**Hand-over note: palm-sized folding quadcopter**

The customer sells low-cost toys and wants a ready-to-fly quadcopter that a beginner can carry in a pocket and fly indoors or in a calm, dry garden. They plan 200,000 a year. It must be cheap, and cost decides close calls.

**Size and mass**
- Open, with the propellers' circles: within 120 mm square.
- Folded, propellers on: within 90 mm square.
- Height on the ground: 40 mm at most.
- Flying mass: 25 g, which is what they want to print on the box.

**Power**
- One built-in rechargeable 3.7 V supply, about 7 W in hover.
- Six minutes of flight on a charge.
- Recharged from an ordinary 5 V USB outlet within 75 minutes. We may choose the plug on the charging lead.
- The 2.4 GHz hand transmitter is sold separately.

**Handling**
- The arms fold and open by hand, without tools. They must stay put in flight and in the pocket, yet yield to a push of 0.5 to 2.5 N at the motor.
- A light in the nose shows pairing and a low battery. A second lamp shows charging.
- Silver body. No wires outside, and no screws visible from above.

**Rough use it must survive**
- A hard landing on one motor: 10 N upward.
- A knock on the side of an open arm, at the motor: 10 N.
- A finger pressed on the nose light: 10 N.
- A hand gripping the top of the body: 20 N.
- Each arm also carries its rotor's full thrust, 0.13 N.

There is no camera and no payload. The customer leaves materials, suppliers and production methods to us.

The designer's answer:

Heights are from the ground, and the nose points to -y.

**1. What 25 g and six minutes demand**

Four coreless 6 × 15 mm motors weigh 4 × 1.687 = 6.7 g and a 220 mAh cell 5.7 g. That leaves 12.6 g for everything else, which is very tight for mouldings with 0.9 to 1 mm walls. I therefore size the lift for 29 g: 7.3 g of thrust per rotor in hover and 13 g at full throttle, or 52 g in all, 1.8 times the weight.

Hover should draw about 1.9 A, so 3.7 × 1.9 = 7.0 W, and 0.22 Ah / 1.9 A = 6.9 minutes to empty.

**2. Propeller size, between the dome and the battery**

The motors stand 43.5 mm from the centre, 61.5 mm apart, with 47.5 mm propellers.
- A 58 mm propeller would nearly fill the 120 mm square. Its tips would pass 14.5 mm from the centre, where the dome is 30.7 mm high, and strike it, since the blades run at about 30 mm.
- A 40 mm propeller needs 47.5 / 40 = 1.19 times the ideal hover power, which uses up the margin on six minutes.

Diagonal partners turn the same way, so the torques balance. The two hands are polypropylene mouldings, pressed straight onto the 0.8 mm shafts through a 0.76 mm bore. The blades are about 0.8 mm thick so that our moulder can fill them. Thinner ones would have less drag.

**3. Arms that fold like a pinwheel**

Each arm turns about a vertical hinge 26.5 mm from the centre, with the motor 17 mm further out. All four fold 108° anticlockwise, which leaves the beam about 0.5 mm off the 21 mm radius drum.

Folding them in mirrored pairs would put two motors on one side, 7.2 mm apart, while each pod is 8.8 mm across. They would collide. The pinwheel also lets one arm design serve all four corners.

A vertical hinge has a second benefit: thrust runs parallel to it and cannot fold the arm. The rotor's reaction torque can, but it is about 0.8 N mm at full throttle.

Nothing locks the folded blades along their arms. A plain dome slopes, so a blade that swings outward would slide over it until the square measures about 92 mm. Four upright ribs on the dome, 32.4 mm high, therefore catch the blade's other end at about 43° from the body's side. There the blade reaches 17 mm beyond its motor, which stands 26.5 mm out, so the square is 2 × (26.5 + 17) = 87 mm. The ribs stay over 2 mm outside the open rotors' circles.

**4. Holding the arm at both ends**

Friction alone would fade with wear, so an acetal spring sits in each hinge. Its two fingers, 0.8 × 2.7 mm, press bumps into notches 0.25 mm deep. I estimate 18 N mm to leave a notch. That is 18 / 17 = 1.1 N at the motor, and over twenty times the rotor's reaction.

The open arm stops against a radial wall face. A 10 N knock gives 10 × 17 / 6.3 = 27 N there. A shoulder on the arm meets the face over about 0.75 × 2.6 mm, so the pressure is 14 MPa.

**5. A hinge that also clamps the body**

A post on the upper body passes through the arm's hub and lands on a stub in the lower body. A 1.2 mm screw from below draws them together, with 3.2 mm in the post. Four screws thus make four hinges and close the body, and none shows from above.

The hub has 0.2 mm of end play. Over its 11.4 mm width that lets the rotor tilt by about 1°, so these heights need watching in production.

**6. A hollow arm in two halves**

The leads must run inside, and a closed tube with a hub and a motor pod cannot be moulded in one piece. I split the arm at a level seam. The leads are laid in the open lower half, and the upper half snaps on with a loop at the tip and a hook in the hub.

The beam is 7.5 × 6.3 mm with 1 mm walls. In a hard landing the moment at the hub's edge is 10 × 11.3 = 113 N mm. If the lower half carries it alone, with a section modulus of 3.9 mm³, the stress is about 30 MPa. ABS yields at about 40.

The can is trapped between a lip above and three ribs below, so it stays even if its crush ribs relax.

**7. Stacking the cell, board and dome**

Side by side, a 20 mm cell and a 22 mm board need 42 mm, but the body's waist is 26.6 mm wide outside. So the cell lies in a box at the bottom, the board above it at 17.8 mm, and the dome covers the plugs and the aerial. A foam pad between cell and board holds the cell down.

The charging socket opens in the belly, clear of the folded arms. A rib above the board and a post below it take the plug's push and pull. The switch faces the rear.

**8. Leads through a moving hinge**

Each motor's two 0.6 mm leads rise through a rib on the pod, run along the beam, pass round a sleeve in the hub and enter the body under the lug. The sleeve keeps them off the post, and the slack round it takes up the fold. Forks in the arm and in the body grip each pair so that the lid cannot pinch it.

A blocked motor draws 4.2 V / 1.82 Ω = 2.3 A, within its plug's 2.5 A, and the controller cuts it off after 0.2 s. It also holds each motor to a mean of 1.25 A, so full throttle draws 4 × 1.25 = 5 A from a cell good for 25 × 0.22 = 5.5 A.

**Making**
- Lower body, upper body, dome and arm halves: injection-moulded ABS, painted silver, with seats and bores masked. At this volume moulds pay. Every shape draws along one axis, so no slides are needed.
- Nose lens: smoked polycarbonate, moulded.
- Detents: acetal, moulded. Feet: TPE, moulded.
- Board: 0.6 mm FR-4 in four layers, carrying the controller, motion sensor, radio, charger, one MOSFET per motor and a fifth for the charging lamp.
- Bought: motors, cell, tape, pad, plugs and sockets, switch, LED and eight 1.2 mm screws.

**Assembly**
1. Pull a foot into each arm bottom, stand the motor in it, lay the leads and snap on the arm top.
2. Solder the board and slip the lens over its LED.
3. Screw the dome to the upper body from beneath.
4. Tape the cell into the lower body, add the pad and screw down the board.
5. Push on the detents, set in the arms, plug in all leads and press the motors' leads into the body's forks.
6. Lower the lid and drive the four hinge screws.
7. Press on the propellers.

For service, the four hinge screws free the lid and then the arms. The cell is taped in, so changing it is a workshop job.

**Check against the brief**
- Open size: met, 61.5 + 47.5 = 109 mm square, of 120.
- Folded size: met, about 78 mm square with the blades turned along the arms, and 87 mm with a blade swung out against its rib, of 90.
- Height: met, 33.9 mm of 40.
- Mass: **missed**, about 29 g. The walls and blades are as thick as our moulder needs. Taking out 4 g would mean thinner ones from another moulder, dearer and weaker, so I must ask the customer whether the box may say 29 g.
- 3.7 V: met. 7 W and six minutes: to be tested in flight; the sum gives 6.9 minutes to a fully empty cell.
- Recharging from 5 V USB: 0.22 / 0.29 A = 46 minutes plus the final taper, of 75; to be tested.
- Folding force: estimated at 0.8 to 1.9 N as friction varies; to be tested.
- Staying put: met in flight, with about 18 N mm against the rotor's 0.8. In the pocket the same spring holds the arm, which a trial must confirm.
- Rotor thrust: met, 0.13 × 11.3 = 1.5 N mm on the beam, or 1.5 / 3.9 = 0.4 MPa against ABS's 40.
- Landing: to be tested, at about 30 MPa in the beam.
- Side knock: to be tested, with 14 MPa at the stop.
- Finger on the nose: to be tested, and the weakest spot. Two ribs behind the lens each take 5 N at 4.9 mm above their root, about 37 MPa. That is too near ABS's 40 for a root without a fillet, so each rib needs a gusset behind it, under the board.
- Grip on the dome: to be tested, especially round its slots and on its four thin ribs, which stand about 4 mm proud where fingers press. Their bending under a sideways push must be worked out before the dome's mould is cut.
- Silver body, nose light, hidden wires and hidden screws: met.
- Charging lamp: met. It would also shine while the switch is on, when the cell is not charging, so the fifth MOSFET shorts it out then.
- Cost: not costed. One arm design and few screws keep it down, but parts and moulds must be priced before release.

**Open points, not yet settled in the model below**
- Customer's answer on the mass: holds up all moulds.
- Gussets behind the lens's ribs: hold up the lower body's mould.
- Bending of the dome's four ribs: holds up the dome's mould.
- Prices of parts and moulds: hold up the release.

design.py (build123d, millimetres) builds the pieces and their assembly, and ends with product, the parts list, where each made piece names the folder of its shop programs. Its other words: bodies: what moves as one, the first standing still; joins: how the copies of a body hold; joints: a tree, each at 0 in the pose drawn; after: joints that move first; holds_by: the pair that keeps a setting, or hand, or load; flexible: thin and springy; stops: copies that meet at the end of a range; cables: drawn only; order: each copy with the way it comes from, and how far; show: about six seconds of the product at work; yearly: how many are made in a year; spec: the ratings, loads, sizes and flows of such a product; drives: what moves each axis; balances: it walks, flies, swims or balances. Part 1 of 2:

FILE: design.py
"""Palm-sized folding quadcopter: four brushed rotors on arms that fold like a pinwheel. The nose points to -y."""
import math
from functools import cache

from build123d import *


# Layout. Heights are measured from the floor; an arm's own x runs from its hinge to its motor.
CORNERS = {"front left": 225, "front right": 315, "rear right": 45, "rear left": 135}
BLADE_ANGLES = {"front left": 133, "front right": 46, "rear right": 147, "rear left": 41}
HANDS = dict(zip(CORNERS, "BABA"))  # seen from above, A turns clockwise and B anticlockwise
HINGE_CIRCLE_R = 26.5
ARM_LENGTH = 17
FOLD = 108  # anticlockwise, until the beam lies against the body
WALL = 0.9  # the least that ABS fills
ARM_WALL = 1
BELLY_WALL, BOX_WALL = 1, 1.05  # floors, nose and tail of the lower body, and sides of its cell box
DRAFT = 1
BODY_SEAM = 19.7
ARM_SEAM = 18.7
PLAY = 0.2  # running play of moulded pieces
CRUSH, CRUSH_RIB_R = 0.1, 0.35  # crush ribs are this much tight, in a hole that is as much too wide

# Body
DRUM_R = 21
DRUM_TAPER = 6  # of the lower body's nose and tail
BELLY_Z = 13.8
DECK_Z = 25
CROSS_HALF = 18.7  # the square that the four wings lie on
WAIST = 13.3
WAIST_ANGLE = 26
WING_TIP = (CROSS_HALF - WAIST) / math.tan(math.radians(WAIST_ANGLE))
BOX_W, BOX_L, BOX_Z, BOX_CORNER = 24.2, 28.2, 4.3, 1.5
CELL_RIB_W, CELL_RIB_Y, CELL_RIB_Z = 0.9, 7, 9  # centre the cell in its closed box
HATCH_R, HATCH_EAR_W = 18.9, 4.2  # opening in the deck for the cell's leads and the aerial, and its ears for the dome's screws
BREATHER_R, BREATHER_L = 19.6, 15  # let air under the dome, from the flanks
LEAD_WAY_W, LEAD_WAY_Z = 3.2, 23.8  # the leads' way from each hinge into the body, under a thicker roof that carries the lug
FORK_W, FORK_SLIT_H, BODY_FORK_T = 3, 1, 1.25  # forks whose slits grip a motor's two leads side by side

# Hinge
HUB_R = 5.7
SOCKET_R = HUB_R + PLAY
CUP_R = SOCKET_R + WALL
FLOOR_Z, CUP_LIP_Z = BELLY_Z + BELLY_WALL, 15.3
SHROUD_Z = 22.6
SHROUD_END = 43  # degrees clockwise of the open arm; this radial face is its stop
STOP_R = 6.65  # a shoulder at the beam's root meets it squarely, and loads the wall along its length
STOP_Z, STOP_GUSSET = 16.1, 0.6  # the shoulder's lower end, over a gusset at the wall's root
SEAT_R, SEAT_H = 22.2, 0.45  # ledges on the lugs, beside the dome's tabs
LUG_R, LUG_Z = 6.2, 22.7
HUB_Z0, HUB_Z1 = FLOOR_Z + PLAY / 2, LUG_Z - PLAY / 2
POST_D, POST_Z, POST_DRAFT = 3.2, 16.6, 0.55
KEY_D, KEY_RIB_W, KEY_RIB_R = 3.6, 1.1, 3.1  # stub and rib that the detent is keyed on
HUB_BORE_R = HUB_R - ARM_WALL
HUB_DECK_Z = ARM_SEAM - ARM_WALL  # roof of the detent's room
DOOR_W, DOOR_Z = FORK_W + 0.1, ARM_SEAM + 1.4  # from the beam into the hub
SLEEVE_R, SLEEVE_START, SLEEVE_SWEEP = 2.7, -35, 230  # runs on the post, and keeps the leads off it
KEEPER_ANGLE, KEEPER_W, KEEPER_T = 25, 1.2, 1.1  # a tab that keeps the leads down beside the sleeve

# Detent: two curved fingers that reach opposite ways from one root; their bumps run on a track in the hub
# Each bump drops into one notch when the arm is open and into another when it is folded. Either way out, one finger is dragged
# over a steep wall and the other is pushed up a shallow ramp, where it cannot jam: 18 N mm in all, or 1 N at the pod.
DETENT_H, DETENT_RING_R, DETENT_RING_H = HUB_DECK_Z - FLOOR_Z - PLAY, 2.55, 1.5  # the fingers stay clear of the hub's deck
DETENT_ROOT, DETENT_ROOT_W, DETENT_ROOT_FILLET = 180, 2.8, 0.5
FINGER_R, FINGER_T, FINGER_SWEEP = 3.9, 0.8, 180 - FOLD / 2  # the bumps lie one fold apart, and use the middle notch in turn
TRACK_R, NOTCH_DEPTH, DETENT_PRELOAD = 4.55, 0.25, 0.15
BUMP_TIP, BUMP_H, BUMP_FLANK, RAMP_ANGLE = 0.4, 0.8, 65, 16

# Arm
BEAM_W, BEAM_H, BEAM_CORNER = 7.5, 6.3, 2.8
POD_R, POD_KNEE_R, POD_KNEE_Z, POD_END_R, POD_Z = 4.4, 4.3, 8.8, 2.9, 4.8
COLLAR_TOP_R, COLLAR_Z, COLLAR_HOLE_D = 4.2, 26.7, 3.6
WINDOW_W, WINDOW_Z, WINDOW_R, WINDOW_SPLAY = 3, 22.8, 3.3, 0.5
DUCT_W, DUCT_REACH, DUCT_Z = 3.7, 6, 6.3  # the rib that hides the motor's leads
# The halves snap straight together: a loop springs over a barb at the tip, and a hook over a lug inside the hub.
LOOP_W, LOOP_GAP, LOOP_Z0, LOOP_Z1, LOOP_BAR_Z = 6, 2.8, 16.5, 21.2, 20.2
BARB_W, BARB, SNAP_PLAY = 2.6, 0.3, 0.05
HOOK_Y, HOOK_W, HOOK_T, HOOK_NECK, HOOK_HEAD_H, CATCH_W = -3.45, 1.5, 1.1, 0.95, 1.1, 1.2
SPIGOTS, SPIGOT_SWEEP, SPIGOT_H = (-45, 180), 18, 1  # centre the hub's upper half
FOOT_D = 1.9
FOOT_NECK_D, FOOT_HEAD_D, FOOT_HEAD_H = 1.4, 1.8, 1.1
FOOT_TAIL_D, FOOT_TAIL_L = 1.1, 2.6  # by which the head is pulled through the pod's floor

# Dome: a band from nose to tail, between two spherical cheeks
DOME_R, DOME_EDGE_Z, DOME_TOP_Z = 21.4, 25.6, 33.9
BAND_R, BAND_CROWN_R = 32.3, 70
CHEEK_R, CHEEK_X, CHEEK_Z = 36.5, -2.6, -1.9  # the right cheek's radius and centre
STEP_R, STEP_Z, STEP_ANGLE = 19.2, 26.6, 55
STRIP_R, STRIP_ANGLE = 19.9, 36
LEDGE_R, LEDGE_Z, LEDGE_ANGLE = 20.4, 26, 17
TAB_W, TAB_R, TAB_TONGUE = 2.3, 23.1, 1.2
VENTS, VENT_L, VENT_W = ((-8.1, 7.9), (-8.9, 5.9)), 2.2, 0.9
DOME_SCREWS = ((0, -16), (0, 16))
BLADE_STOP_R, BLADE_STOP_Z, BLADE_STOP_START, BLADE_STOP_SWEEP = 18.8, 32.4, 62, 28  # ribs that keep the folded arms' blades from swinging outward

# Nose lens
LENS_D, LENS_BULGE = 6, 1.8
LENS_NECK, LENS_FLANGE_D, LENS_FLANGE_T = 1.5, 7.4, 1
LENS_RIB_W, LENS_RIB_L = 1, 1.8  # behind the flange

# Propeller. Stations: radius, blade angle, width in plan, greatest thickness
PROP_D, BLADE_Z = 47.5, 30.1
SPINNER_D, SPINNER_Z0, SPINNER_Z1 = 4.2, 27.4, 33.2
CAP_D, CAP_Z = 3.7, 31.8
BLADE_STATIONS = ((0, 36, 2.8, 0.9), (4, 31, 4.6, 0.85), (8, 24, 6.6, 0.8), (12, 18.5, 8, 0.8), (15.5, 15.5, 8.5, 0.8), (19, 13, 7.8, 0.8), (22, 11.5, 5.1, 0.8))
BLADE_TIP = (24.5, 10.5, 2.6, 0.7)  # the sheet runs on past the tip
# Aerofoil: place across the blade, from its trailing to its leading edge, and share of the thickness. Thick enough to fill
AEROFOIL = ((-1, 0.66), (-0.6, 0.9), (-0.2, 0.98), (0.25, 1), (0.65, 0.97), (1, 0.66))
PIPS, PIP_D, PIP_H, PIP_AT, PIP_PITCH = {"A": 1, "B": 2}, 0.8, 0.15, 4, 1.4  # tell the hands apart, on the blades' roots and under the hinges
CAMBER_R, BLADE_EDGE_R = 30, 0.24
PROP_GRIP = 0.04  # the bore is this much under the shaft, as the motor's maker asks
DIMPLE_D, DIMPLE_DEPTH = 0.8, 1.5

# Coreless motor 6 x 15
MOTOR_D, MOTOR_L, MOTOR_NOSE_D, SHAFT_D, SHAFT_OUT = 6, 15, 2.2, 0.8, 4.5
MOTOR_Z = COLLAR_Z - ARM_WALL - PLAY / 2
LEAD_D, LEAD_SPAN = 0.6, 2.4  # its own leads, 30 AWG, 50 long
LEAD_COLOURS = {"A": ("red", "blue"), "B": ("white", "black")}  # plus, minus

# Thread-forming screws 1.2
SCREW_D, SCREW_HEAD_D, SCREW_HEAD_H = 1.2, 2.3, 1
HINGE_SCREW_L, SHORT_SCREW_L = 6, 4
PILOT_D, CLEAR_D, BOSS_D = 1, 1.4, 2.8

# Cell, with its protection board, and flight board
CELL_W, CELL_L, CELL_T, CELL_GUARD_L, CELL_LEAD_D = 20, 25, 7, 3, 1
TAPE_W, TAPE_L, TAPE_T = 18, 20, 0.5
CELL_Z = BOX_Z + BELLY_WALL + TAPE_T
PAD_W, PAD_L = 16, 22  # foam between the cell and the board
BOARD_Z, BOARD_T = 17.8, 0.6
BOARD_TOP = BOARD_Z + BOARD_T
BOARD_HALF = ((3.5, -16), (10.8, -13.3), (14, -11.5), (15.2, -10.3), (15.2, -8.6), (14, -7.5), (11, -6), (11, 6), (14, 7.5), (15.2, 8.6), (15.2, 10.3), (14, 11.5), (10.8, 13.3))
BOARD_TAIL = ((6.3, 17.5), (0.5, 19.6), (-8.4, 17.7))
BOARD_SCREWS = ((13.2, -9.5), (-13.2, 9.5))
BOARD_PINS = ((-13.2, -9.5), (13.2, 9.5))
LEAD_SLOT_AT, LEAD_SLOT_W = (-9.2, 3.6), 2.2  # the cell's leads rise through it
BOARD_STOP_X, BOARD_STOP_Y = 3.4, (17.2, 19.1)  # a rib of the upper body holds the board down against the charging plug
BOARD_REST_AT, BOARD_REST_D = (7.9, 15), 1.2  # and a post of the lower body bears it when the plug is pulled
PIN_L = 1.8

# Parts on the board
MOTOR_SOCKET_AT = (7.3, 10.5)  # and mirrored to the other corners, with its mouth toward the flank
MOTOR_PLUG = {"pitch": 1.2, "width": 4.2, "mouth": 2.5, "back": 2, "height": 1.55}  # Pico-EZmate 1.2
CHARGE_PLUG = {"pitch": 1.25, "length": 4.25, "width": 3.2, "height": 4.2, "hole": 0.5}  # PicoBlade 1.25
CELL_PLUG = {"pitch": 2, "length": 5.4, "width": 3.2, "height": 5, "hole": 1.2}  # BT2.0
PLUG_OUT, SOCKET_WALL = 1.2, 0.45
CELL_SOCKET_AT = (-6.4, -2.8)
CHARGE_SOCKET_AT = (4.6, 16.2)  # under the board, with its mouth in the belly, clear of the folded arms
SWITCH_R, SWITCH_ANGLE = 16.9, 102
SWITCH_L, SWITCH_FRONT, SWITCH_BACK, SWITCH_H, SWITCH_PEGS, SWITCH_HOLE = 6.7, 1.6, 1, 1.4, ((-1.5, -0.33), (1.5, -0.33)), 0.9  # PCM12 pattern
LEVER_L, LEVER_W, LEVER_T, SWITCH_TRAVEL = 3, 1.3, 0.8, 1.5
LED_D, LED_L, LED_FLANGE_D, LED_PITCH, LED_HOLE = 3, 5.2, 3.8, 2.54, 0.9
LED_BACK_Y, LED_PINS_Y = -16.4, -14.6
AERIAL_AT, AERIAL_HOLE = (9.6, -1.5), 0.6

ON_BASE = (Align.CENTER, Align.CENTER, Align.MIN)
HANGING = (Align.CENTER, Align.CENTER, Align.MAX)


def polar(r, angle):
    return r * math.cos(math.radians(angle)), r * math.sin(math.radians(angle))


def lean(height, angle=DRAFT):
    return height * math.tan(math.radians(angle))


def hinge(angle):
    """The frame of the hinge at that corner: x outward along the open arm."""
    return Rot(0, 0, angle) * Pos(HINGE_CIRCLE_R, 0, 0)


HINGES = [hinge(angle) for angle in CORNERS.values()]
HALF_TURNS = [Rot(0, 0, 0), Rot(0, 0, 180)]
QUADRANTS = [[math.copysign(1, v) for v in polar(1, angle)] for angle in CORNERS.values()]
MOTOR_SOCKETS = [Pos(x * MOTOR_SOCKET_AT[0], y * MOTOR_SOCKET_AT[1]) * Rot(0, 0, 90 * x) for x, y in QUADRANTS]
SWITCH_PLACE = Pos(*polar(SWITCH_R, SWITCH_ANGLE)) * Rot(0, 0, SWITCH_ANGLE + 90)


def turned(*profile, start=0, sweep=360):
    """A profile of (r, z) corners, turned about z."""
    with BuildPart() as solid:
        with BuildSketch(Plane.XZ.rotated((0, 0, start))):
            Polygon(*profile, align=None)
        revolve(axis=Axis.Z, revolution_arc=sweep)
    return solid.part


def cone(r0, z0, r1, z1, **arc):
    return turned((0, z0), (r0, z0), (r1, z1), (0, z1), **arc)


def drafted(corners, z0, z1, grow0, grow1):
    """A prism whose outline is moved outward by grow0 at z0 and by grow1 at z1."""
    with BuildPart() as solid:
        for z, grow in ((z0, grow0), (z1, grow1)):
            with BuildSketch(Plane.XY.offset(z)):
                Polygon(*corners, align=None)
                if grow:
                    offset(amount=grow, kind=Kind.INTERSECTION)
        loft(ruled=True)
    return solid.part


def lofted(*levels):
    """A solid with straight sides through levels of (z, corners)."""
    with BuildPart() as solid:
        for z, corners in levels:
            with BuildSketch(Plane.XY.offset(z)):
                Polygon(*corners, align=None)
        loft(ruled=True)
    return solid.part


def fork(r0, r1, z0, z1):
    """A fork on the +x side of a hinge, between two radii; its slit narrows onto a pair of leads"""
    with BuildPart() as solid:
        with BuildSketch(Plane.YZ):
            foot, top, floor = FORK_W / 2, FORK_W / 2 - lean(z1 - z0), z1 - FORK_SLIT_H
            half = [(foot, z0), (top, z1 - 0.2), (top - 0.2, z1), (LEAD_D + 0.2, z1), (LEAD_D + 0.02, z1 - 0.25), (LEAD_D - 0.03, floor)]
            Polygon(*half, *[(-y, z) for y, z in half[::-1]], align=None)
        extrude(amount=r1 + 1, dir=(1, 0, 0))
        draft = lean(z1 - z0, 0.6)
        add(turned((r0, z0), (r1, z0), (r1 - draft, z1), (r0 + draft, z1)), mode=Mode.INTERSECT)
    return solid.part


def crush_rib(z0, z1):
    """A round rib along z, with a lead-in at z0."""
    return turned((0, z0), (0.1, z0), (CRUSH_RIB_R, z0 + 0.6), (CRUSH_RIB_R, z1), (0, z1))


def rectangle(x0, y0, x1, y1):
    return (x0, y0), (x1, y0), (x1, y1), (x0, y1)


# ---------------------------------------------------------------- body

def waist_outline(reach):
    """The hollow of the right flank, out to y = reach on each side."""
    x = WAIST + lean(reach, WAIST_ANGLE)
    return (WAIST, 0), (x, -reach), (x + 8, -reach), (x + 8, reach), (x, reach)


def swing_outline():
    """What the beam sweeps, in a hinge's frame. Its two straight sides are the stops."""
    half, reach = BEAM_W / 2, 11
    folded = [(Rot(0, 0, FOLD) * Pos(x, half)).position for x in (reach, 0)]
    heel = polar(CUP_R + 0.4, -SHROUD_END)
    return (0, 0), heel, (reach, heel[1]), (reach, reach), *((p.X, p.Y) for p in folded)


@cache
def lower_swing_room():
    top = BODY_SEAM + 2
    return drafted(swing_outline(), CUP_LIP_Z, top, -lean(ARM_SEAM - CUP_LIP_Z), lean(top - ARM_SEAM))


@cache
def upper_swing_room():
    return drafted(swing_outline(), BODY_SEAM - 1, LUG_Z, 0.1, 0.1 - lean(LUG_Z - BODY_SEAM + 1))


@cache
def upper_waist():
    top = DECK_Z - WALL
    return drafted(waist_outline(WING_TIP + 0.3), BODY_SEAM - 1, top, lean(1), -lean(top - BODY_SEAM))


@cache
def body_room(z, taper, wall):
    """The room inside a body half, from the seam to its floor or roof at z."""
    depth, seam = abs(z - BODY_SEAM), BODY_SEAM + math.copysign(0.01, BODY_SEAM - z)
    with BuildPart() as room:
        add(cone(DRUM_R - wall, seam, DRUM_R - wall - lean(depth, taper), z))
        with Locations(*HALF_TURNS):
            add(drafted(waist_outline(16), seam, z, WALL, WALL + lean(depth)), mode=Mode.SUBTRACT)
        with Locations(*HINGES):
            add(cone(CUP_R, seam, CUP_R + lean(depth), z), mode=Mode.SUBTRACT)
    return room.part


def lens_port():
    """The opening across the seam, for the lens."""
    with BuildPart() as opening:
        with BuildSketch(Plane.XZ.offset(DRUM_R - LENS_NECK)):
            with Locations((0, BODY_SEAM)):
                Circle((LENS_D + PLAY) / 2)
        extrude(amount=3)
    return opening.part


def switch_port():
    """A notch under the seam, for the switch's lever"""
    half = (LEVER_W + SWITCH_TRAVEL + 1) / 2
    return drafted([(p.X, p.Y) for p in ((SWITCH_PLACE * Pos(*corner)).position for corner in rectangle(-half, -6, half, -2))], BOARD_TOP - PLAY, BODY_SEAM, 0, 0.05)


def cup_room():
    return cone(SOCKET_R - 0.05, FLOOR_Z, SOCKET_R + 0.04, BODY_SEAM)


def cell_room(top):
    with BuildPart() as room:
        with BuildSketch(Plane.XY.offset(BOX_Z + BELLY_WALL)):
            RectangleRounded(BOX_W - 2 * BOX_WALL, BOX_L - 2 * BOX_WALL, BOX_CORNER - BOX_WALL)
        extrude(amount=top - BOX_Z - BELLY_WALL, taper=-DRAFT)
    return room.part


@cache
def make_lower_body():
    depth = BODY_SEAM - BELLY_Z
    quarter = ((WAIST, 0), (CROSS_HALF, WING_TIP), (CROSS_HALF, CROSS_HALF), (WING_TIP, CROSS_HALF))
    cross = [(x * c - y * s, x * s + y * c) for c, s in ((1, 0), (0, 1), (-1, 0), (0, -1)) for x, y in quarter]
    with BuildPart() as body:
        # four wings, the round nose and tail between them, the hinge cups
        add(drafted(cross, BELLY_Z, BODY_SEAM, -lean(depth), 0))
        with Locations(*HALF_TURNS):
            add(cone(DRUM_R - lean(depth, DRUM_TAPER), BELLY_Z, DRUM_R, BODY_SEAM, start=45, sweep=90))
        with Locations(*HINGES):
            add(cone(CUP_R - lean(depth) / 2, BELLY_Z, CUP_R + lean(depth) / 2, BODY_SEAM))
        # cell box
        with BuildSketch(Plane.XY.offset(BOX_Z)):
            RectangleRounded(BOX_W, BOX_L, BOX_CORNER)
        extrude(amount=BELLY_Z - BOX_Z, taper=-DRAFT)
        fillet(body.faces().sort_by(Axis.Z)[0].edges(), 0.5)
        add(body_room(FLOOR_Z, DRUM_TAPER, BELLY_WALL), mode=Mode.SUBTRACT)
        add(cell_room(FLOOR_Z + 1), mode=Mode.SUBTRACT)
        # ribs beside the cell
        wall, rib = BOX_W / 2 - BOX_WALL / 2, (CELL_W + PLAY) / 2
        with Locations(*HALF_TURNS):
            for y in (-CELL_RIB_Y, CELL_RIB_Y):
                levels = ((BOX_Z + BELLY_WALL, rib, CELL_RIB_W / 2), (CELL_RIB_Z - 1, rib + 0.05, CELL_RIB_W / 2 - 0.03), (CELL_RIB_Z, rib + 0.8, CELL_RIB_W / 2 - 0.04))
                add(lofted(*[(z, rectangle(x, y - half, wall, y + half)) for z, x, half in levels]))
        # the charging socket fills its opening in the belly; pips tell which hand belongs at each hinge
        with BuildSketch(Plane.XY.offset(BELLY_Z)):
            with Locations(CHARGE_SOCKET_AT):
                Rectangle(CHARGE_PLUG["length"] + 2 * PLAY, CHARGE_PLUG["width"] + 2 * PLAY)
        extrude(amount=BELLY_WALL, mode=Mode.SUBTRACT)
        for place, hand in zip(HINGES, HANDS.values()):
            with Locations(place * Pos(PIP_AT, 0, BELLY_Z)):
                with GridLocations(0, PIP_PITCH, 1, PIPS[hand]):
                    add(cone(PIP_D / 2 - PIP_H, -PIP_H, PIP_D / 2, 0))
        # hinge sockets, open on the side to which the arm folds
        with Locations(*HINGES):
            add(cup_room(), mode=Mode.SUBTRACT)
            add(lower_swing_room(), mode=Mode.SUBTRACT)
        # a gusset at the root of each stop
        with Locations(*[h * Rot(0, 0, -SHROUD_END) for h in HINGES]):
            levels = ((CUP_LIP_Z - 0.1, STOP_GUSSET + 0.1), (CUP_LIP_Z + STOP_GUSSET + 0.1, -0.1))
            add(lofted(*[(z, rectangle(SOCKET_R, -0.3, CUP_R - 0.05, y)) for z, y in levels]))
        # forks that hold the leads in place, and guide the upper body down over them
        with Locations(*[h * Rot(0, 0, 180) for h in HINGES]):
            add(fork(SOCKET_R, SOCKET_R + BODY_FORK_T, FLOOR_Z, LEAD_WAY_Z - PLAY / 2))
        # keyed stubs, which the hinge screws pass through
        with BuildSketch(Plane.XY.offset(FLOOR_Z)):
            with Locations(*HINGES):
                add(key_outline(0))
        extrude(amount=POST_Z - FLOOR_Z)
        chamfer(body.edges().filter_by_position(Axis.Z, POST_Z - 0.01, POST_Z + 0.01), 0.2)
        with Locations(*[h * Pos(0, 0, BELLY_Z) for h in HINGES]):
            Cylinder(CLEAR_D / 2, POST_Z - BELLY_Z, align=ON_BASE, mode=Mode.SUBTRACT)
        # board posts: two take screws, two end in locating pins, and one stands beside the charging socket
        with Locations(*BOARD_SCREWS):
            add(cone(BOSS_D / 2 + lean(BOARD_Z - FLOOR_Z), FLOOR_Z, BOSS_D / 2, BOARD_Z))
            add(pilot(BOARD_Z, BELLY_Z), mode=Mode.SUBTRACT)
        with Locations(*BOARD_PINS):
            pin_r = CLEAR_D / 2 - 0.1
            add(turned((0, FLOOR_Z), (1.1, FLOOR_Z), (1, BOARD_Z), (pin_r, BOARD_Z), (pin_r, BOARD_TOP + 0.2), (pin_r - 0.3, BOARD_TOP + 0.5), (0, BOARD_TOP + 0.5)))
        with Locations(BOARD_REST_AT):
            add(cone(BOARD_REST_D / 2 + lean(BOARD_Z - FLOOR_Z), FLOOR_Z, BOARD_REST_D / 2, BOARD_Z))
        # ribs behind the lens flange
        back = -DRUM_R + LENS_NECK + LENS_FLANGE_T + 0.1
        for x in (-LENS_D / 2, LENS_D / 2):
            add(drafted(rectangle(x - LENS_RIB_W / 2, back, x + LENS_RIB_W / 2, back + LENS_RIB_L), FLOOR_Z, BODY_SEAM, lean(depth - BELLY_WALL, 0.6), 0))
        add([lens_port(), switch_port()], mode=Mode.SUBTRACT)
    return body.part


def key_outline(play):
    with BuildSketch() as key:
        Circle(KEY_D / 2 + play)
        Rectangle(KEY_RIB_R + play, KEY_RIB_W + 2 * play, rotation=DETENT_ROOT, align=(Align.MIN, Align.CENTER))
    return key.sketch


def pilot(mouth, bottom):
    """The cored hole for a thread-forming screw, with its lead-in."""
    r, way = PILOT_D / 2, math.copysign(1, bottom - mouth)
    return turned((0, mouth), (r + 0.2, mouth), (r, mouth + 0.3 * way), (r, bottom), (0, bottom))


def breather_outline():
    """Through the deck where it overhangs the right flank"""
    with BuildSketch() as breather:
        Polygon(*[(x + 0.3, y) for x, y in waist_outline(BREATHER_L / 2)], align=None)
        Circle(BREATHER_R, mode=Mode.INTERSECT)
        fillet(breather.vertices(), 0.3)
    return breather.sketch


@cache
def make_upper_body():
    height, roof_z = DECK_Z - BODY_SEAM, DECK_Z - WALL
    with BuildPart() as body:
        add(cone(DRUM_R, BODY_SEAM, DRUM_R - lean(height), DECK_Z))
        # a shroud on the clockwise side of each hinge, and the wing tip that it grows from
        with Locations(*HINGES):
            add(turned((0, BODY_SEAM), (CUP_R + 0.05, BODY_SEAM), (CUP_R, SHROUD_Z), (LUG_R - 0.2, SHROUD_Z + 0.6), (0, SHROUD_Z + 0.6), start=180, sweep=180 - SHROUD_END + 8))
            add(cone(CUP_R + 0.12, BODY_SEAM, CUP_R + 0.03, DECK_Z - 0.2, start=136, sweep=84))
        with Locations(*HALF_TURNS):
            for tip in (rectangle(WING_TIP, -CROSS_HALF, WING_TIP + 2, 2 - CROSS_HALF), rectangle(CROSS_HALF - 2, WING_TIP - 0.6, CROSS_HALF, WING_TIP + 2)):
                add(drafted(tip, BODY_SEAM, SHROUD_Z - 0.2, 0, -lean(SHROUD_Z - BODY_SEAM)))
            add(upper_waist(), mode=Mode.SUBTRACT)
        # round lugs over the room that the arms swing in
        with Locations(*HINGES):
            add(upper_swing_room(), mode=Mode.SUBTRACT)
            add(turned((0, LUG_Z), (LUG_R, LUG_Z), (LUG_R - 0.04, DECK_Z - 0.2), (LUG_R - 0.24, DECK_Z), (0, DECK_Z)))
        add(body_room(roof_z, DRAFT, WALL), mode=Mode.SUBTRACT)
        with Locations(*HINGES):
            add(lug_room(), mode=Mode.SUBTRACT)
            add(pivot_post())
            add(dome_seat())
        # hatch, breathers, slots for the dome's tabs, holes for its screws
        with BuildSketch(Plane.XY.offset(DECK_Z)):
            Circle(HATCH_R)
            with PolarLocations(-WALL - 0.4, 2):
                Polygon(*waist_outline(16), align=None, mode=Mode.SUBTRACT)
            with Locations(*[(x, y * 1.4) for x, y in DOME_SCREWS]):
                SlotCenterToCenter(abs(DOME_SCREWS[0][1]) * 0.7, HATCH_EAR_W, rotation=90, mode=Mode.SUBTRACT)
            with PolarLocations(0, 2):
                add(breather_outline())
            with PolarLocations(TAB_R - TAB_TONGUE / 2, 4, 45):
                Rectangle(TAB_TONGUE + PLAY, TAB_W + PLAY)
            with Locations(*DOME_SCREWS):
                Circle(CLEAR_D / 2)
        extrude(amount=-WALL, mode=Mode.SUBTRACT)
        add(lens_port(), mode=Mode.SUBTRACT)
        add(board_stop())
    return body.part


def board_stop():
    """A rib on the tail's wall, which reaches down to the board's edge over the charging socket"""
    (front, back), half, foot, roof_z = BOARD_STOP_Y, WALL / 2, BOARD_TOP + PLAY / 2, DECK_Z - WALL
    with BuildPart() as rib:
        for z0, end in ((foot, back), (BODY_SEAM, DRUM_R - WALL)):
            add(drafted(rectangle(BOARD_STOP_X - half, front, BOARD_STOP_X + half, end), z0, roof_z, lean(z0 - foot, 0.6), lean(roof_z - foot, 0.6)))
    return rib.part


@cache
def lug_room():
    """The hub's socket, the hollow of the lug over it, and the leads' way into the body"""
    roof_z = DECK_Z - WALL
    with BuildPart() as room:
        add(turned((0, BODY_SEAM), (SOCKET_R + 0.05, BODY_SEAM), (SOCKET_R, LUG_Z), (LUG_R - WALL, LUG_Z), (LUG_R - WALL - 0.05, roof_z), (0, roof_z)))
        add(drafted(rectangle(-CUP_R - 1, -LEAD_WAY_W / 2, 0, LEAD_WAY_W / 2), BODY_SEAM, LEAD_WAY_Z, lean(LEAD_WAY_Z - BODY_SEAM), 0))
    return room.part


@cache
def pivot_post():
    """The post that the hub turns on; its chamfered end finds the sleeve"""
    roof_z, end = DECK_Z - WALL, post_radius(POST_Z)
    with BuildPart() as post:
        add(turned((0, POST_Z), (end - 0.3, POST_Z), (end, POST_Z + 0.3), (POST_D / 2, roof_z), (POST_D / 2, roof_z + 0.1), (0, roof_z + 0.1)))
        add(pilot(POST_Z, roof_z), mode=Mode.SUBTRACT)
    return post.part


def post_radius(z):
    return POST_D / 2 - lean(DECK_Z - WALL - z, POST_DRAFT)


@cache
def dome_seat():
    """Two low ledges along the dome's rim, in a hinge's frame."""
    rim, top = DOME_R + PLAY / 2, DECK_Z + SEAT_H
    with BuildPart() as seat:
        with Locations((-HINGE_CIRCLE_R, 0, 0)):
            add(turned((rim, DECK_Z), (SEAT_R, DECK_Z), (SEAT_R - 0.1, top), (rim + 0.1, top)))
        add(cone(LUG_R - 0.3, DECK_Z, LUG_R - 0.35, top), mode=Mode.INTERSECT)
        Box(2 * LUG_R, TAB_W + 2 * PLAY, 2 * COLLAR_Z, mode=Mode.SUBTRACT)
    return seat.part


# ---------------------------------------------------------------- dome

def crown(inset):
    """All that lies under the band and both cheeks, which meet in two creases that flare toward nose and tail."""
    half, top, radius = DOME_R + 2, DOME_TOP_Z - inset, BAND_CROWN_R - inset
    axis_z, edge = DOME_TOP_Z - BAND_R, top - radius + math.sqrt(radius**2 - half**2)
    with BuildPart() as solid:
        with BuildSketch(Plane(origin=(0, 0, axis_z), x_dir=(1, 0, 0), z_dir=(0, 0, 1))):
            with BuildLine():
                ThreePointArc((-half, edge - axis_z), (0, top - axis_z), (half, edge - axis_z))
                Polyline((half, edge - axis_z), (half, 0), (-half, 0), (-half, edge - axis_z))
            make_face()
        revolve(axis=Axis((0, 0, axis_z), (1, 0, 0)), revolution_arc=180)
        for x in (CHEEK_X, -CHEEK_X):
            with Locations((x, 0, CHEEK_Z)):
                Sphere(CHEEK_R - inset, rotation=(90, 0, -90), mode=Mode.INTERSECT)
    return solid.part


@cache
def make_dome():
    top = DOME_TOP_Z + 1
    with BuildPart() as dome:
        add(turned((0, DECK_Z), (DOME_R, DECK_Z), (DOME_R - 0.05, DOME_EDGE_Z), (DOME_R - 7, top), (0, top)))
        add(crown(0), mode=Mode.INTERSECT)
        # steps along both flanks, which leave the rim strips standing; ledges at nose and tail
        with Locations(*HALF_TURNS):
            add(turned((STEP_R, STEP_Z), (STRIP_R - 0.1, STEP_Z - 0.15), (STRIP_R + 1, top), (STEP_R - 1, top), start=-STRIP_ANGLE, sweep=2 * STRIP_ANGLE), mode=Mode.SUBTRACT)
            for start in (-STEP_ANGLE, STRIP_ANGLE):
                add(turned((STEP_R, STEP_Z), (STEP_R + 2.4, STEP_Z - 0.6), (STEP_R + 2.4, top), (STEP_R - 1, top), start=start, sweep=STEP_ANGLE - STRIP_ANGLE), mode=Mode.SUBTRACT)
            add(turned((LEDGE_R, LEDGE_Z), (DOME_R + 1, LEDGE_Z - 1), (DOME_R + 1, top), (LEDGE_R - 1, top), start=90 - LEDGE_ANGLE, sweep=2 * LEDGE_ANGLE), mode=Mode.SUBTRACT)
        # four tabs, whose tongues drop into the lugs
        for angle in CORNERS.values():
            with BuildSketch(Plane.XZ.rotated((0, 0, angle))):
                root, heel, end_z = DOME_R - 0.6, TAB_R - TAB_TONGUE, DECK_Z - WALL
                Polygon((root, DECK_Z), (heel, DECK_Z), (heel + 0.15, end_z), (TAB_R - 0.15, end_z), (TAB_R, DECK_Z), (TAB_R, DECK_Z + 0.25), (root, DECK_Z + 1.1), align=None)
            extrude(amount=TAB_W / 2, both=True)
        # four ribs that catch the blades of the folded arms, outside the open rotors' circles
        foot = STEP_Z + 0.2
        draft = lean(BLADE_STOP_Z - foot)
        with PolarLocations(0, 4):
            add(turned((BLADE_STOP_R - WALL - 2 * draft, foot), (BLADE_STOP_R, foot), (BLADE_STOP_R - draft, BLADE_STOP_Z), (BLADE_STOP_R - WALL - draft, BLADE_STOP_Z), start=BLADE_STOP_START, sweep=BLADE_STOP_SWEEP))
        add(dome_room(), mode=Mode.SUBTRACT)
        with BuildSketch(Plane.XY.offset(top)):
            with Locations(*VENTS):
                SlotOverall(VENT_L, VENT_W)
        extrude(amount=-6, mode=Mode.SUBTRACT)
    return dome.part


@cache
def dome_room():
    """The dome's hollow, round its two screw bosses, which are cored to the wall"""
    inner = STEP_R - WALL
    with BuildPart() as room:
        add(turned((0, DECK_Z), (DOME_R - 1.3, DECK_Z), (inner + 1.2, STEP_Z - 1), (inner + 0.3, STEP_Z - 0.8), (inner - 0.3, STEP_Z + 0.3), (inner - 1, DOME_TOP_Z), (0, DOME_TOP_Z)))
        with Locations(*HALF_TURNS):
            start, wide = STEP_ANGLE + 4, LEDGE_R - 1
            add(turned((inner - 2, DECK_Z), (wide + 0.05, DECK_Z), (wide, STEP_Z), (inner - 2, DOME_TOP_Z - 3.2), start=start, sweep=180 - 2 * start))
        with Locations(*DOME_SCREWS):
            add(cone(BOSS_D / 2, DECK_Z, BOSS_D / 2 + lean(DOME_TOP_Z - DECK_Z), DOME_TOP_Z), mode=Mode.SUBTRACT)
            add(pilot(DECK_Z, DOME_TOP_Z))
        add(crown(WALL), mode=Mode.INTERSECT)
    return room.part


@cache
def make_nose_lens():
    """Its axis is z, which points out of the nose; the LED stands free in its bore, and the body's halves hold its flange."""
    r, back, bore = LENS_D / 2, -LENS_NECK - LENS_FLANGE_T, (LED_D + PLAY) / 2
    ball = (r**2 + LENS_BULGE**2) / (2 * LENS_BULGE)
    with BuildPart() as lens:
        with BuildSketch(Plane.XZ):
            with BuildLine():
                Polyline((bore, -0.8), (bore + 0.02, back + 0.3), (bore + 0.3, back), (LENS_FLANGE_D / 2, back), (LENS_FLANGE_D / 2, -LENS_NECK), (r, -LENS_NECK), (r, 0))
                RadiusArc((r, 0), (0, LENS_BULGE), -ball)
                Line((0, LENS_BULGE), (0, bore - 0.8))
                RadiusArc((0, bore - 0.8), (bore, -0.8), bore)
            make_face()
        revolve(axis=Axis.Z)
    return lens.part


# ---------------------------------------------------------------- arm

def half_beam(side, inset, x0):
    """The upper (side 1) or lower (side -1) half of the beam, from x0 to the motor's axis."""
    w, h = BEAM_W / 2 - inset, BEAM_H / 2 - inset
    with BuildPart() as beam:
        with BuildSketch(Plane.YZ.offset(x0)) as section:
            crest = ARM_SEAM + side * h
            Polygon((-w, ARM_SEAM), (w, ARM_SEAM), (w - lean(h, 3), crest), (-w + lean(h, 3), crest), align=None)
            fillet([v for v in section.vertices() if abs(v.Y - crest) < 0.01], BEAM_CORNER - inset)
        extrude(amount=ARM_LENGTH - x0, dir=(1, 0, 0))
    return beam.part


@cache
def beam_room(side):
    """The hollow of a half beam; the upper one has a door into the hub"""
    with BuildPart() as room:
        add(half_beam(side, ARM_WALL, 0))
        Cylinder(HUB_R, 2 * COLLAR_Z, mode=Mode.SUBTRACT)
        if side > 0:
            add(drafted(rectangle(HUB_R - 2, -DOOR_W / 2, HUB_R + 1, DOOR_W / 2), ARM_SEAM, DOOR_Z, 0, -lean(DOOR_Z - ARM_SEAM)))
        with Locations((ARM_LENGTH, 0, 0)):
            Box(4, 2 * BEAM_W, 2 * COLLAR_Z, mode=Mode.SUBTRACT)
    return room.part


@cache
def windows():
    """The four scoops in the collar, about the motor's axis."""
    top = COLLAR_Z + 1
    with BuildPart() as scoops:
        for angle in CORNERS.values():
            for reach, splay in ((WINDOW_R - 0.6, 0), (POD_R + 0.2, WINDOW_SPLAY)):
                with BuildSketch(Plane.YZ.rotated((0, 0, angle)).offset(reach)) as section:
                    w, z = WINDOW_W / 2 + splay, WINDOW_Z - 1.5 * splay
                    Polygon((-w, z), (w, z), (w + lean(top - z, 2), top), (-w - lean(top - z, 2), top), align=None)
                    fillet(section.vertices().group_by(Axis.Y)[0], 0.7 + splay)
            loft(ruled=True)
        Cylinder(WINDOW_R, 2 * top, mode=Mode.SUBTRACT)
    return scoops.part


@cache
def motor_seat():
    """The collar's bore: a crush rib on each of four lands grips the can, and the grooves between them open the windows."""
    seat, lip = (MOTOR_D + CRUSH) / 2, COLLAR_Z - ARM_WALL
    with BuildPart() as bore:
        add(cone(WINDOW_R + 0.1, ARM_SEAM, WINDOW_R + 0.03, lip))
        with BuildSketch(Plane.XY.offset(lip)):
            Rectangle(2 * POD_R, WINDOW_W - 0.4, rotation=45)
            Rectangle(2 * POD_R, WINDOW_W - 0.4, rotation=-45)
        extrude(amount=ARM_SEAM - lip, taper=-DRAFT, mode=Mode.INTERSECT)
        add(turned((0, ARM_SEAM), (POD_R - ARM_WALL, ARM_SEAM), (seat + 0.22, ARM_SEAM + 2.4), (seat + 0.04, ARM_SEAM + 3), (seat, lip), (0, lip)))
        with PolarLocations((MOTOR_D - CRUSH) / 2 + CRUSH_RIB_R, 4):
            add(crush_rib(ARM_SEAM + 3.1, lip), mode=Mode.SUBTRACT)
    return bore.part


@cache
def barb():
    """A ramp and a flat catch for the latch loop, about the motor's axis."""
    tip, catch = POD_R + SNAP_PLAY + BARB, LOOP_BAR_Z - SNAP_PLAY
    with BuildPart() as solid:
        add(turned((POD_R - 0.3, ARM_SEAM), (POD_R - 0.02, ARM_SEAM), (tip, catch - 0.3), (tip, catch), (POD_R - 0.3, catch), start=-45, sweep=90))
        Box(4 * POD_R, BARB_W, 2 * COLLAR_Z, mode=Mode.INTERSECT)
    return solid.part


@cache
def make_arm_top():
    height, pod = HUB_Z1 - ARM_SEAM, Pos(ARM_LENGTH, 0, 0)
    with BuildPart() as arm:
        add(cone(HUB_R, ARM_SEAM, HUB_R - lean(height, 0.6), HUB_Z1))
        add(half_beam(1, 0, HUB_R - 2))
        with Locations(pod):
            add(turned((0, ARM_SEAM), (POD_R, ARM_SEAM), (COLLAR_TOP_R, COLLAR_Z - 0.25), (COLLAR_TOP_R - 0.25, COLLAR_Z), (0, COLLAR_Z)))
            add(barb())
        # the hub is a ring, open under the lug; the leads come into it from the hollow beam
        add(turned((0, ARM_SEAM), (HUB_BORE_R, ARM_SEAM), (HUB_BORE_R - 0.04, HUB_Z1 - KEEPER_T), (HUB_BORE_R - 0.02, HUB_Z1 - 0.3), (HUB_BORE_R + 0.2, HUB_Z1), (0, HUB_Z1)), mode=Mode.SUBTRACT)
        add(beam_room(1), mode=Mode.SUBTRACT)
        # the lug that the hook catches, and the leads' keeper
        with BuildSketch(Plane.XY.offset(HUB_Z1 - KEEPER_T)):
            for angle, width in ((-90, CATCH_W), (KEEPER_ANGLE, KEEPER_W)):
                with PolarLocations(SLEEVE_R + PLAY, 1, angle):
                    Rectangle(HUB_R - 0.5 - SLEEVE_R - PLAY, width, align=(Align.MIN, Align.CENTER))
        extrude(amount=KEEPER_T)
        with Locations(pod):
            add(motor_seat(), mode=Mode.SUBTRACT)
            add(windows(), mode=Mode.SUBTRACT)
            Cylinder(COLLAR_HOLE_D / 2, 2 * COLLAR_Z, mode=Mode.SUBTRACT)
    return arm.part


@cache
def latch_loop():
    """Two legs and a bar, about the motor's axis."""
    inner, outer = POD_R + SNAP_PLAY, POD_R + SNAP_PLAY + ARM_WALL
    with BuildPart() as loop:
        add(turned((POD_R - 0.4, LOOP_Z0 - 0.5), (outer, ARM_SEAM - 0.7), (outer, ARM_SEAM), (outer - 0.05, LOOP_Z1), (inner + 0.25, LOOP_Z1), (inner, LOOP_Z1 - 0.5), (inner, ARM_SEAM), (POD_R - 0.4, ARM_SEAM), start=-60, sweep=120))
        with BuildSketch(Plane.YZ) as front:
            with Locations((0, LOOP_Z1)):
                Rectangle(LOOP_W, 6, align=(Align.CENTER, Align.MAX))
            fillet(front.vertices().group_by(Axis.Y)[-1], 0.6)
            with Locations((0, LOOP_BAR_Z)):
                Rectangle(LOOP_GAP, 6, align=(Align.CENTER, Align.MAX), mode=Mode.SUBTRACT)
        extrude(amount=2 * POD_R, mode=Mode.INTERSECT)
    return loop.part


@cache
def pod_room():
    """The inside of the pod and of its duct, round three ribs that seat and centre the motor"""
    floor_z, ledge, seat = POD_Z + ARM_WALL, MOTOR_Z - MOTOR_L, (MOTOR_D + CRUSH) / 2
    with BuildPart() as room:
        add(turned((0, floor_z), (POD_END_R - 0.6, floor_z), (POD_KNEE_R - WALL, POD_KNEE_Z + 0.15), (POD_R - WALL, ARM_SEAM), (0, ARM_SEAM)))
        add(drafted(rectangle(ARM_WALL - DUCT_REACH, ARM_WALL - DUCT_W / 2, 0, DUCT_W / 2 - ARM_WALL), DUCT_Z + ARM_WALL, ARM_SEAM, 0, lean(ARM_SEAM - DUCT_Z - ARM_WALL, 0.6)))
        for angle in (0, 110, 250):
            with Locations(Rot(0, 0, angle)):
                add(drafted(rectangle(2.4, -ARM_WALL / 2, POD_R, ARM_WALL / 2), floor_z - 0.5, ledge, lean(ledge - floor_z, 0.6), 0), mode=Mode.SUBTRACT)
                add(lofted(*[(z, rectangle(x, -ARM_WALL / 2, POD_R, ARM_WALL / 2)) for z, x in ((ledge, seat), (ledge + 0.8, seat + 0.02), (ledge + 1.8, POD_R - WALL + 0.1))]), mode=Mode.SUBTRACT)
    return room.part


@cache
def bump_outline():
    """A blunt wedge, its tip at the origin and pointing to +x."""
    half = BUMP_TIP / 2
    foot = half + lean(BUMP_H, 90 - BUMP_FLANK)
    with BuildSketch() as bump:
        Polygon((0, -half), (0, half), (-BUMP_H, foot), (-BUMP_H, -foot), align=None)
    return bump.sketch


@cache
def notch_outline(side):
    """A notch at +x of the track, with the bump's steep wall toward the finger's root and an even ramp on that side, where the finger ends."""
    floor, half = TRACK_R + NOTCH_DEPTH, BUMP_TIP / 2
    start, run = math.degrees(half / floor), math.degrees(NOTCH_DEPTH / lean(TRACK_R + NOTCH_DEPTH / 2, RAMP_ANGLE))
    ramp = [(floor, side * half), *(polar(floor - part * NOTCH_DEPTH, side * (start + part * run)) for part in (0.7, 1.4))]
    with BuildSketch() as notch:
        with BuildLine():
            ThreePointArc(*ramp)
            Polyline(ramp[-1], (floor - BUMP_H, -side * (half + lean(BUMP_H, 90 - BUMP_FLANK))), (floor, -side * half), ramp[0])
        make_face()
    return notch.sketch


@cache
def hook():
    """It stands on the hub's deck, and its barb reaches over the upper half's lug"""
    face, catch = -CATCH_W / 2 - SNAP_PLAY, HUB_Z1 + SNAP_PLAY
    tip, back, draft = BARB - CATCH_W / 2, face - HOOK_NECK, lean(catch - ARM_SEAM, 0.6)

    def level(z, x0, x1, inset):
        return z, rectangle(x0, HOOK_Y - HOOK_W / 2 + inset, x1, HOOK_Y + HOOK_W / 2 - inset)

    with BuildPart() as solid:
        add(lofted(level(ARM_SEAM, face - draft - HOOK_T, face - draft, 0), level(catch, back, face, draft)))
        add(lofted(level(catch, back, tip, draft), level(catch + 0.2, back, tip, draft), level(catch + HOOK_HEAD_H, back + 0.02, face - 0.2, draft)))
    return solid.part


@cache
def hook_window():
    """The room under the hook's barb, which a pin through the deck forms"""
    catch = HUB_Z1 + SNAP_PLAY
    face, half = -CATCH_W / 2 - SNAP_PLAY, HOOK_W / 2 - lean(catch - ARM_SEAM, 0.6)
    return drafted(rectangle(face, HOOK_Y - half, face + 1, HOOK_Y + half), HUB_DECK_Z, catch, lean(catch - HUB_DECK_Z, 0.6), 0)


def pivot_bore():
    r0, r1 = (post_radius(z) + PLAY / 2 for z in (HUB_DECK_Z, HUB_Z1))
    return turned((0, HUB_DECK_Z), (r0, HUB_DECK_Z), (r1, HUB_Z1 - 0.4), (r1 + 0.3, HUB_Z1), (0, HUB_Z1))

@cache
def make_arm_bottom():
    depth, pod = ARM_SEAM - HUB_Z0, Pos(ARM_LENGTH, 0, 0)
    with BuildPart() as arm:
        add(cone(HUB_R - lean(depth), HUB_Z0, HUB_R, ARM_SEAM))
        add(half_beam(-1, 0, HUB_R - 2))
        with Locations(pod):
            add(turned((0, POD_Z), (POD_END_R - 0.3, POD_Z), (POD_END_R + 0.1, POD_Z + 0.3), (POD_KNEE_R, POD_KNEE_Z), (POD_R, ARM_SEAM), (0, ARM_SEAM)))
            add(duct())
            add(latch_loop())
        # the shoulder that stops the open arm
        heel = polar(CUP_R, -SHROUD_END)
        with BuildPart():
            add(drafted((polar(HUB_R - 0.5, -SHROUD_END), heel, (CUP_R, -1), (HUB_R - 0.5, -1)), STOP_Z, ARM_SEAM, -lean(ARM_SEAM - STOP_Z), 0))
            add(cone(STOP_R - lean(depth), HUB_Z0, STOP_R, ARM_SEAM), mode=Mode.INTERSECT)
        add(beam_room(-1), mode=Mode.SUBTRACT)
        with Locations(pod):
            add(pod_room(), mode=Mode.SUBTRACT)
            neck = FOOT_NECK_D / 2
            add(turned((0, POD_Z), (neck + 0.12, POD_Z), (neck, POD_Z + 0.25), (neck, POD_Z + ARM_WALL), (0, POD_Z + ARM_WALL)), mode=Mode.SUBTRACT)
        # the detent's track: two outer notches with a ramp, and a middle one that is steep on both sides
        mouth = TRACK_R + NOTCH_DEPTH + DETENT_PRELOAD + 0.05
        add(turned((0, HUB_Z0), (mouth, HUB_Z0), (TRACK_R, HUB_Z0 + mouth - TRACK_R), (TRACK_R, HUB_DECK_Z), (0, HUB_DECK_Z)), mode=Mode.SUBTRACT)
        with BuildSketch(Plane.XY.offset(HUB_Z0)):
            for side, fold in ((-1, 0), (1, FOLD)):
                add(notch_outline(side), rotation=DETENT_ROOT + side * FINGER_SWEEP - fold)
            with PolarLocations(TRACK_R + NOTCH_DEPTH, 1, DETENT_ROOT + FINGER_SWEEP):
                add(bump_outline())
        extrude(amount=HUB_DECK_Z - HUB_Z0, dir=(0, 0, 1), mode=Mode.SUBTRACT)
        # on the deck: the sleeve, the leads' fork, two spigots and the hook
        add(cone(SLEEVE_R, ARM_SEAM, SLEEVE_R - lean(HUB_Z1 - ARM_SEAM, 0.6), HUB_Z1))
        gap = [(0, 0), *(polar(2 * SLEEVE_R, SLEEVE_START - part * (360 - SLEEVE_SWEEP)) for part in (1, 0.5, 0))]
        add(drafted(gap, ARM_SEAM, HUB_Z1, 0, lean(HUB_Z1 - ARM_SEAM)), mode=Mode.SUBTRACT)
        add(pivot_bore(), mode=Mode.SUBTRACT)
        add(fork(HUB_BORE_R, HUB_R, ARM_SEAM, DOOR_Z - 0.2))
        for angle in SPIGOTS:
            r, top = HUB_BORE_R - SNAP_PLAY, ARM_SEAM + SPIGOT_H
            add(turned((r - ARM_WALL, ARM_SEAM), (r, ARM_SEAM), (r - 0.01, top - 0.4), (r - 0.3, top), (r - ARM_WALL + 0.02, top), start=angle - SPIGOT_SWEEP / 2, sweep=SPIGOT_SWEEP))
        add(hook())
        add(hook_window(), mode=Mode.SUBTRACT)
    return arm.part


def duct():
    """The rib on the pod's inner side, drafted down from the beam."""
    top, draft = ARM_SEAM - 1, 0.6
    grow = lean(top - DUCT_Z, draft)
    with BuildPart() as rib:
        with BuildSketch():
            Rectangle(DUCT_REACH + grow, DUCT_W + 2 * grow, align=(Align.MAX, Align.CENTER))
        extrude(amount=top - DUCT_Z, taper=draft)
        fillet([e for e in rib.edges().sort_by(SortBy.LENGTH)[-4:] if e.center().X < -POD_R], 0.5)
    return Location((0, 0, top), (180, 0, 0)) * rib.part


@cache
def make_detent():
    """An acetal spring, drawn with its preload into the notches"""
    with BuildPart() as detent:
        with BuildSketch():
            reach = FINGER_SWEEP + 8
            SlotArc(Edge.make_circle(FINGER_R, start_angle=DETENT_ROOT - reach, end_angle=DETENT_ROOT + reach), FINGER_T)
            Rectangle(FINGER_R, DETENT_ROOT_W, rotation=DETENT_ROOT, align=(Align.MIN, Align.CENTER))
            fillet([v for v in vertices() if abs(math.hypot(v.X, v.Y) - FINGER_R + FINGER_T / 2) < 0.01 and abs(v.Y) < DETENT_ROOT_W], DETENT_ROOT_FILLET)
            for side in (1, -1):
                with PolarLocations(TRACK_R + NOTCH_DEPTH + DETENT_PRELOAD, 1, DETENT_ROOT + side * FINGER_SWEEP):
                    add(bump_outline())
        extrude(amount=DETENT_H)
        Cylinder(DETENT_RING_R, DETENT_RING_H, align=ON_BASE)
        extrude(key_outline(CRUSH / 2), amount=DETENT_H, mode=Mode.SUBTRACT)
        # crush ribs beside the key's rib and its stub take out the backlash
        flank, bore = (KEY_RIB_W - CRUSH) / 2 + CRUSH_RIB_R, (KEY_D - CRUSH) / 2 + CRUSH_RIB_R
        with Locations(Rot(0, 0, DETENT_ROOT)):
            with Locations(*[(x, side * y) for x, y in ((KEY_RIB_R - 0.5, flank), (0, bore)) for side in (1, -1)]):
                add(crush_rib(0, DETENT_RING_H))
    return detent.part


@cache
def make_foot():
    r, neck, inside = FOOT_D / 2, FOOT_NECK_D / 2, POD_Z + ARM_WALL
    with BuildPart() as foot:
        with BuildSketch(Plane.XZ):
            with BuildLine():
                RadiusArc((0, 0), (r, r), -r)
                # neck, barbed head and tail inside the pod
                head, tail, crown_z = FOOT_HEAD_D / 2, FOOT_TAIL_D / 2, inside + FOOT_HEAD_H
                Polyline((r, r), (r, POD_Z), (neck, POD_Z), (neck, inside), (head, inside), (head, inside + 0.2), (tail, crown_z), (tail, crown_z + FOOT_TAIL_L - 0.3),
                         (tail - 0.2, crown_z + FOOT_TAIL_L), (0, crown_z + FOOT_TAIL_L), (0, 0))
            make_face()
        revolve(axis=Axis.Z)
    return foot.part


# ---------------------------------------------------------------- propeller

def blade_line(station, side):
    """Points (y, z) across a blade's back (side 1), camber line (0) or face (-1), a little past its outline; the leading edge is at +y."""
    _, angle, width, thickness = station
    points = []
    for part, share in AEROFOIL:
        y = part * (width / 2 + 0.15)
        points.append((y, BLADE_Z + lean(y, angle) - y * y / (2 * CAMBER_R) + side * share * thickness / 2 / math.cos(math.radians(angle))))
    return points


@cache
def blade():
    """One blade along +x, for anticlockwise turning: a twisted aerofoil, trimmed to its outline and rounded along it."""
    with BuildPart() as solid:
        for station in (*BLADE_STATIONS, BLADE_TIP):
            back, face = blade_line(station, 1), blade_line(station, -1)
            with BuildSketch(Plane.YZ.offset(station[0])):
                with BuildLine():
                    Spline(*back)
                    Line(back[-1], face[-1])
                    Spline(*face[::-1])
                    Line(face[0], back[0])
                make_face()
        loft()
        with BuildSketch():
            with BuildLine():
                edge = [(max(x, 0.5), width / 2) for x, _, width, _ in BLADE_STATIONS]
                outline = Spline(*edge, (PROP_D / 2, 0), *[(x, -y) for x, y in edge[::-1]])
                Line(outline @ 1, outline @ 0)
            make_face()
        extrude(amount=SPINNER_Z1 + 5, mode=Mode.INTERSECT)
        fillet(solid.edges().sort_by(SortBy.LENGTH)[-2:], BLADE_EDGE_R)
    return solid.part


def propeller(hand):
    """For anticlockwise turning, with that hand's pips."""
    r, cap, bore = SPINNER_D / 2, CAP_D / 2, (SHAFT_D - PROP_GRIP) / 2
    with BuildPart() as solid:
        with BuildSketch(Plane.XZ) as section:
            Polygon((0, SPINNER_Z0), (r - 0.6, SPINNER_Z0), (r, SPINNER_Z0 + 1.8), (r, CAP_Z - 0.3), (cap, CAP_Z), (cap - 0.2, SPINNER_Z1), (0, SPINNER_Z1), align=None)
            fillet(section.vertices().group_by(Axis.Y)[-1].sort_by(Axis.X)[-1], 0.6)
        revolve(axis=Axis.Z)
        with Locations(*HALF_TURNS):
            add(blade())
            _, angle, _, thickness = BLADE_STATIONS[1]
            top = thickness / 2 + PIP_H
            with Locations(*[Location((PIP_AT + k * PIP_PITCH, 0, BLADE_Z), (angle, 0, 0)) for k in range(PIPS[hand])]):
                add(turned((0, top - 0.35), (PIP_D / 2 + 0.25, top - 0.35), (PIP_D / 2 - PIP_H, top), (0, top)))
        # the bore's floor stops on the shaft's end, with the hub clear of the collar
        floor = MOTOR_Z + SHAFT_OUT
        add(turned((0, SPINNER_Z0), (bore + 0.25, SPINNER_Z0), (bore, SPINNER_Z0 + 0.3), (bore, floor), (0, floor)), mode=Mode.SUBTRACT)
        add(cone(DIMPLE_D / 2 - 0.05, SPINNER_Z1 - DIMPLE_DEPTH, DIMPLE_D / 2, SPINNER_Z1), mode=Mode.SUBTRACT)
    return solid.part


@cache
def make_propeller_b():
    return propeller("B")


@cache
def make_propeller_a():
    with BuildPart() as solid:
        add(propeller("A"))
        mirror(about=Plane.XZ, mode=Mode.REPLACE)
    return solid.part


# ---------------------------------------------------------------- flight board

def pins(place, pitch):
    """Where a part's pins 1 and 2 lie on the board."""
    spots = [(place * Pos(x, 0, 0)).position for x in (-pitch / 2, pitch / 2)]
    return [(p.X, p.Y) for p in spots]


@cache
def make_flight_board():
    holes = [(CLEAR_D, BOARD_SCREWS + BOARD_PINS), (AERIAL_HOLE, [AERIAL_AT]),
             (SWITCH_HOLE, [SWITCH_PLACE * Pos(*peg) for peg in SWITCH_PEGS]), (LED_HOLE, pins(Pos(0, LED_PINS_Y), LED_PITCH)),
             (CELL_PLUG["hole"], pins(Pos(*CELL_SOCKET_AT), CELL_PLUG["pitch"])), (CHARGE_PLUG["hole"], pins(Pos(*CHARGE_SOCKET_AT), CHARGE_PLUG["pitch"]))]
    with BuildPart() as board:
        with BuildSketch():
            Polygon(*BOARD_HALF, *BOARD_TAIL, *[(-x, y) for x, y in BOARD_HALF[::-1]], align=None)
            x, y = LEAD_SLOT_AT
            with Locations((x - 4, y)):
                SlotCenterToCenter(8, LEAD_SLOT_W, mode=Mode.SUBTRACT)
            for d, places in holes:
                with Locations(*places):
                    Circle(d / 2, mode=Mode.SUBTRACT)
        extrude(amount=BOARD_T)
    return board.part


# ---------------------------------------------------------------- bought parts

@cache
def make_motor_can():
    with BuildPart() as can:
        Cylinder(MOTOR_D / 2, MOTOR_L, align=HANGING)
        fillet(can.edges().group_by(Axis.Z)[-1], 0.4)
        Cylinder(MOTOR_NOSE_D / 2, 0.5, align=ON_BASE)
        with Locations((0, 0, -MOTOR_L)):
            Cylinder(MOTOR_D / 2 - 0.5, 0.4, align=ON_BASE, mode=Mode.SUBTRACT)  # the brush cap lies inside the rim
        with PolarLocations(MOTOR_D * 0.3, 3, 90):
            Hole(0.35, 0.6)  # vent dimples
        with Locations((0, 0, 0.5)):
            Hole(SHAFT_D / 2 + 0.03, MOTOR_L - 1.5)
    return can.part


@cache
def make_motor_shaft():
    with BuildPart() as shaft:
        with Locations((0, 0, SHAFT_OUT)):
            Cylinder(SHAFT_D / 2, SHAFT_OUT + MOTOR_L - 3, align=HANGING)
        chamfer(shaft.edges().group_by(Axis.Z)[-1], 0.1)
    return shaft.part


def screw(length):
    with BuildPart() as solid:
        r, head = SCREW_D / 2, SCREW_HEAD_D / 2
        add(turned((0, -length), (0.1, -length), (r, 0.8 * SCREW_D - length), (r, 0), (head, 0), (head, 0.55), (head - 0.4, SCREW_HEAD_H), (0, SCREW_HEAD_H)))
        with BuildSketch(Plane.XY.offset(SCREW_HEAD_H)):
            Rectangle(1.3, 0.35)
            Rectangle(0.35, 1.3)
        extrude(amount=-0.6, mode=Mode.SUBTRACT)
    return solid.part


@cache
def make_hinge_screw():
    return screw(HINGE_SCREW_L)


@cache
def make_short_screw():
    return screw(SHORT_SCREW_L)


def make_cell():
    with BuildPart() as cell:
        with Locations((0, -CELL_GUARD_L / 2, 0)):
            Box(CELL_W, CELL_L - CELL_GUARD_L, CELL_T, align=ON_BASE)
        fillet(cell.edges().filter_by(Axis.Y), 1)
        with Locations((0, (CELL_L - CELL_GUARD_L) / 2, 0.5)):  # protection board, under tape
            Box(CELL_W - 1, CELL_GUARD_L, CELL_T - 1, align=ON_BASE)
    return cell.part


def make_cell_tape():
    with BuildPart() as tape:
        Box(TAPE_W, TAPE_L, TAPE_T, align=ON_BASE)
    return tape.part


def make_cell_pad():
    """Drawn as squeezed between the cell and the board, whose pins and parts sink into it."""
    with BuildPart() as pad:
        Box(PAD_W, PAD_L, BOARD_Z - CELL_Z - CELL_T, align=ON_BASE)
    return pad.part


def plug_outline(size, grow):
    """The plug's section, with the rib that keys it."""
    length, width = size["length"] - 2 * SOCKET_WALL, size["width"] - 2 * SOCKET_WALL
    with BuildSketch() as outline:
        Rectangle(length + grow, width + grow)
        with Locations((0, width / 2)):
            Rectangle(1, 2 * SOCKET_WALL)
    return outline.sketch


def upright_socket(size):
    with BuildPart() as socket:
        Box(size["length"], size["width"], size["height"], align=ON_BASE)
        with BuildSketch(Plane.XY.offset(1)):
            add(plug_outline(size, 0))
        extrude(amount=size["height"], mode=Mode.SUBTRACT)
        with Locations(*pins(Pos(), size["pitch"])):
            Cylinder(size["hole"] / 2 - 0.1, PIN_L, align=HANGING)
    return socket.part
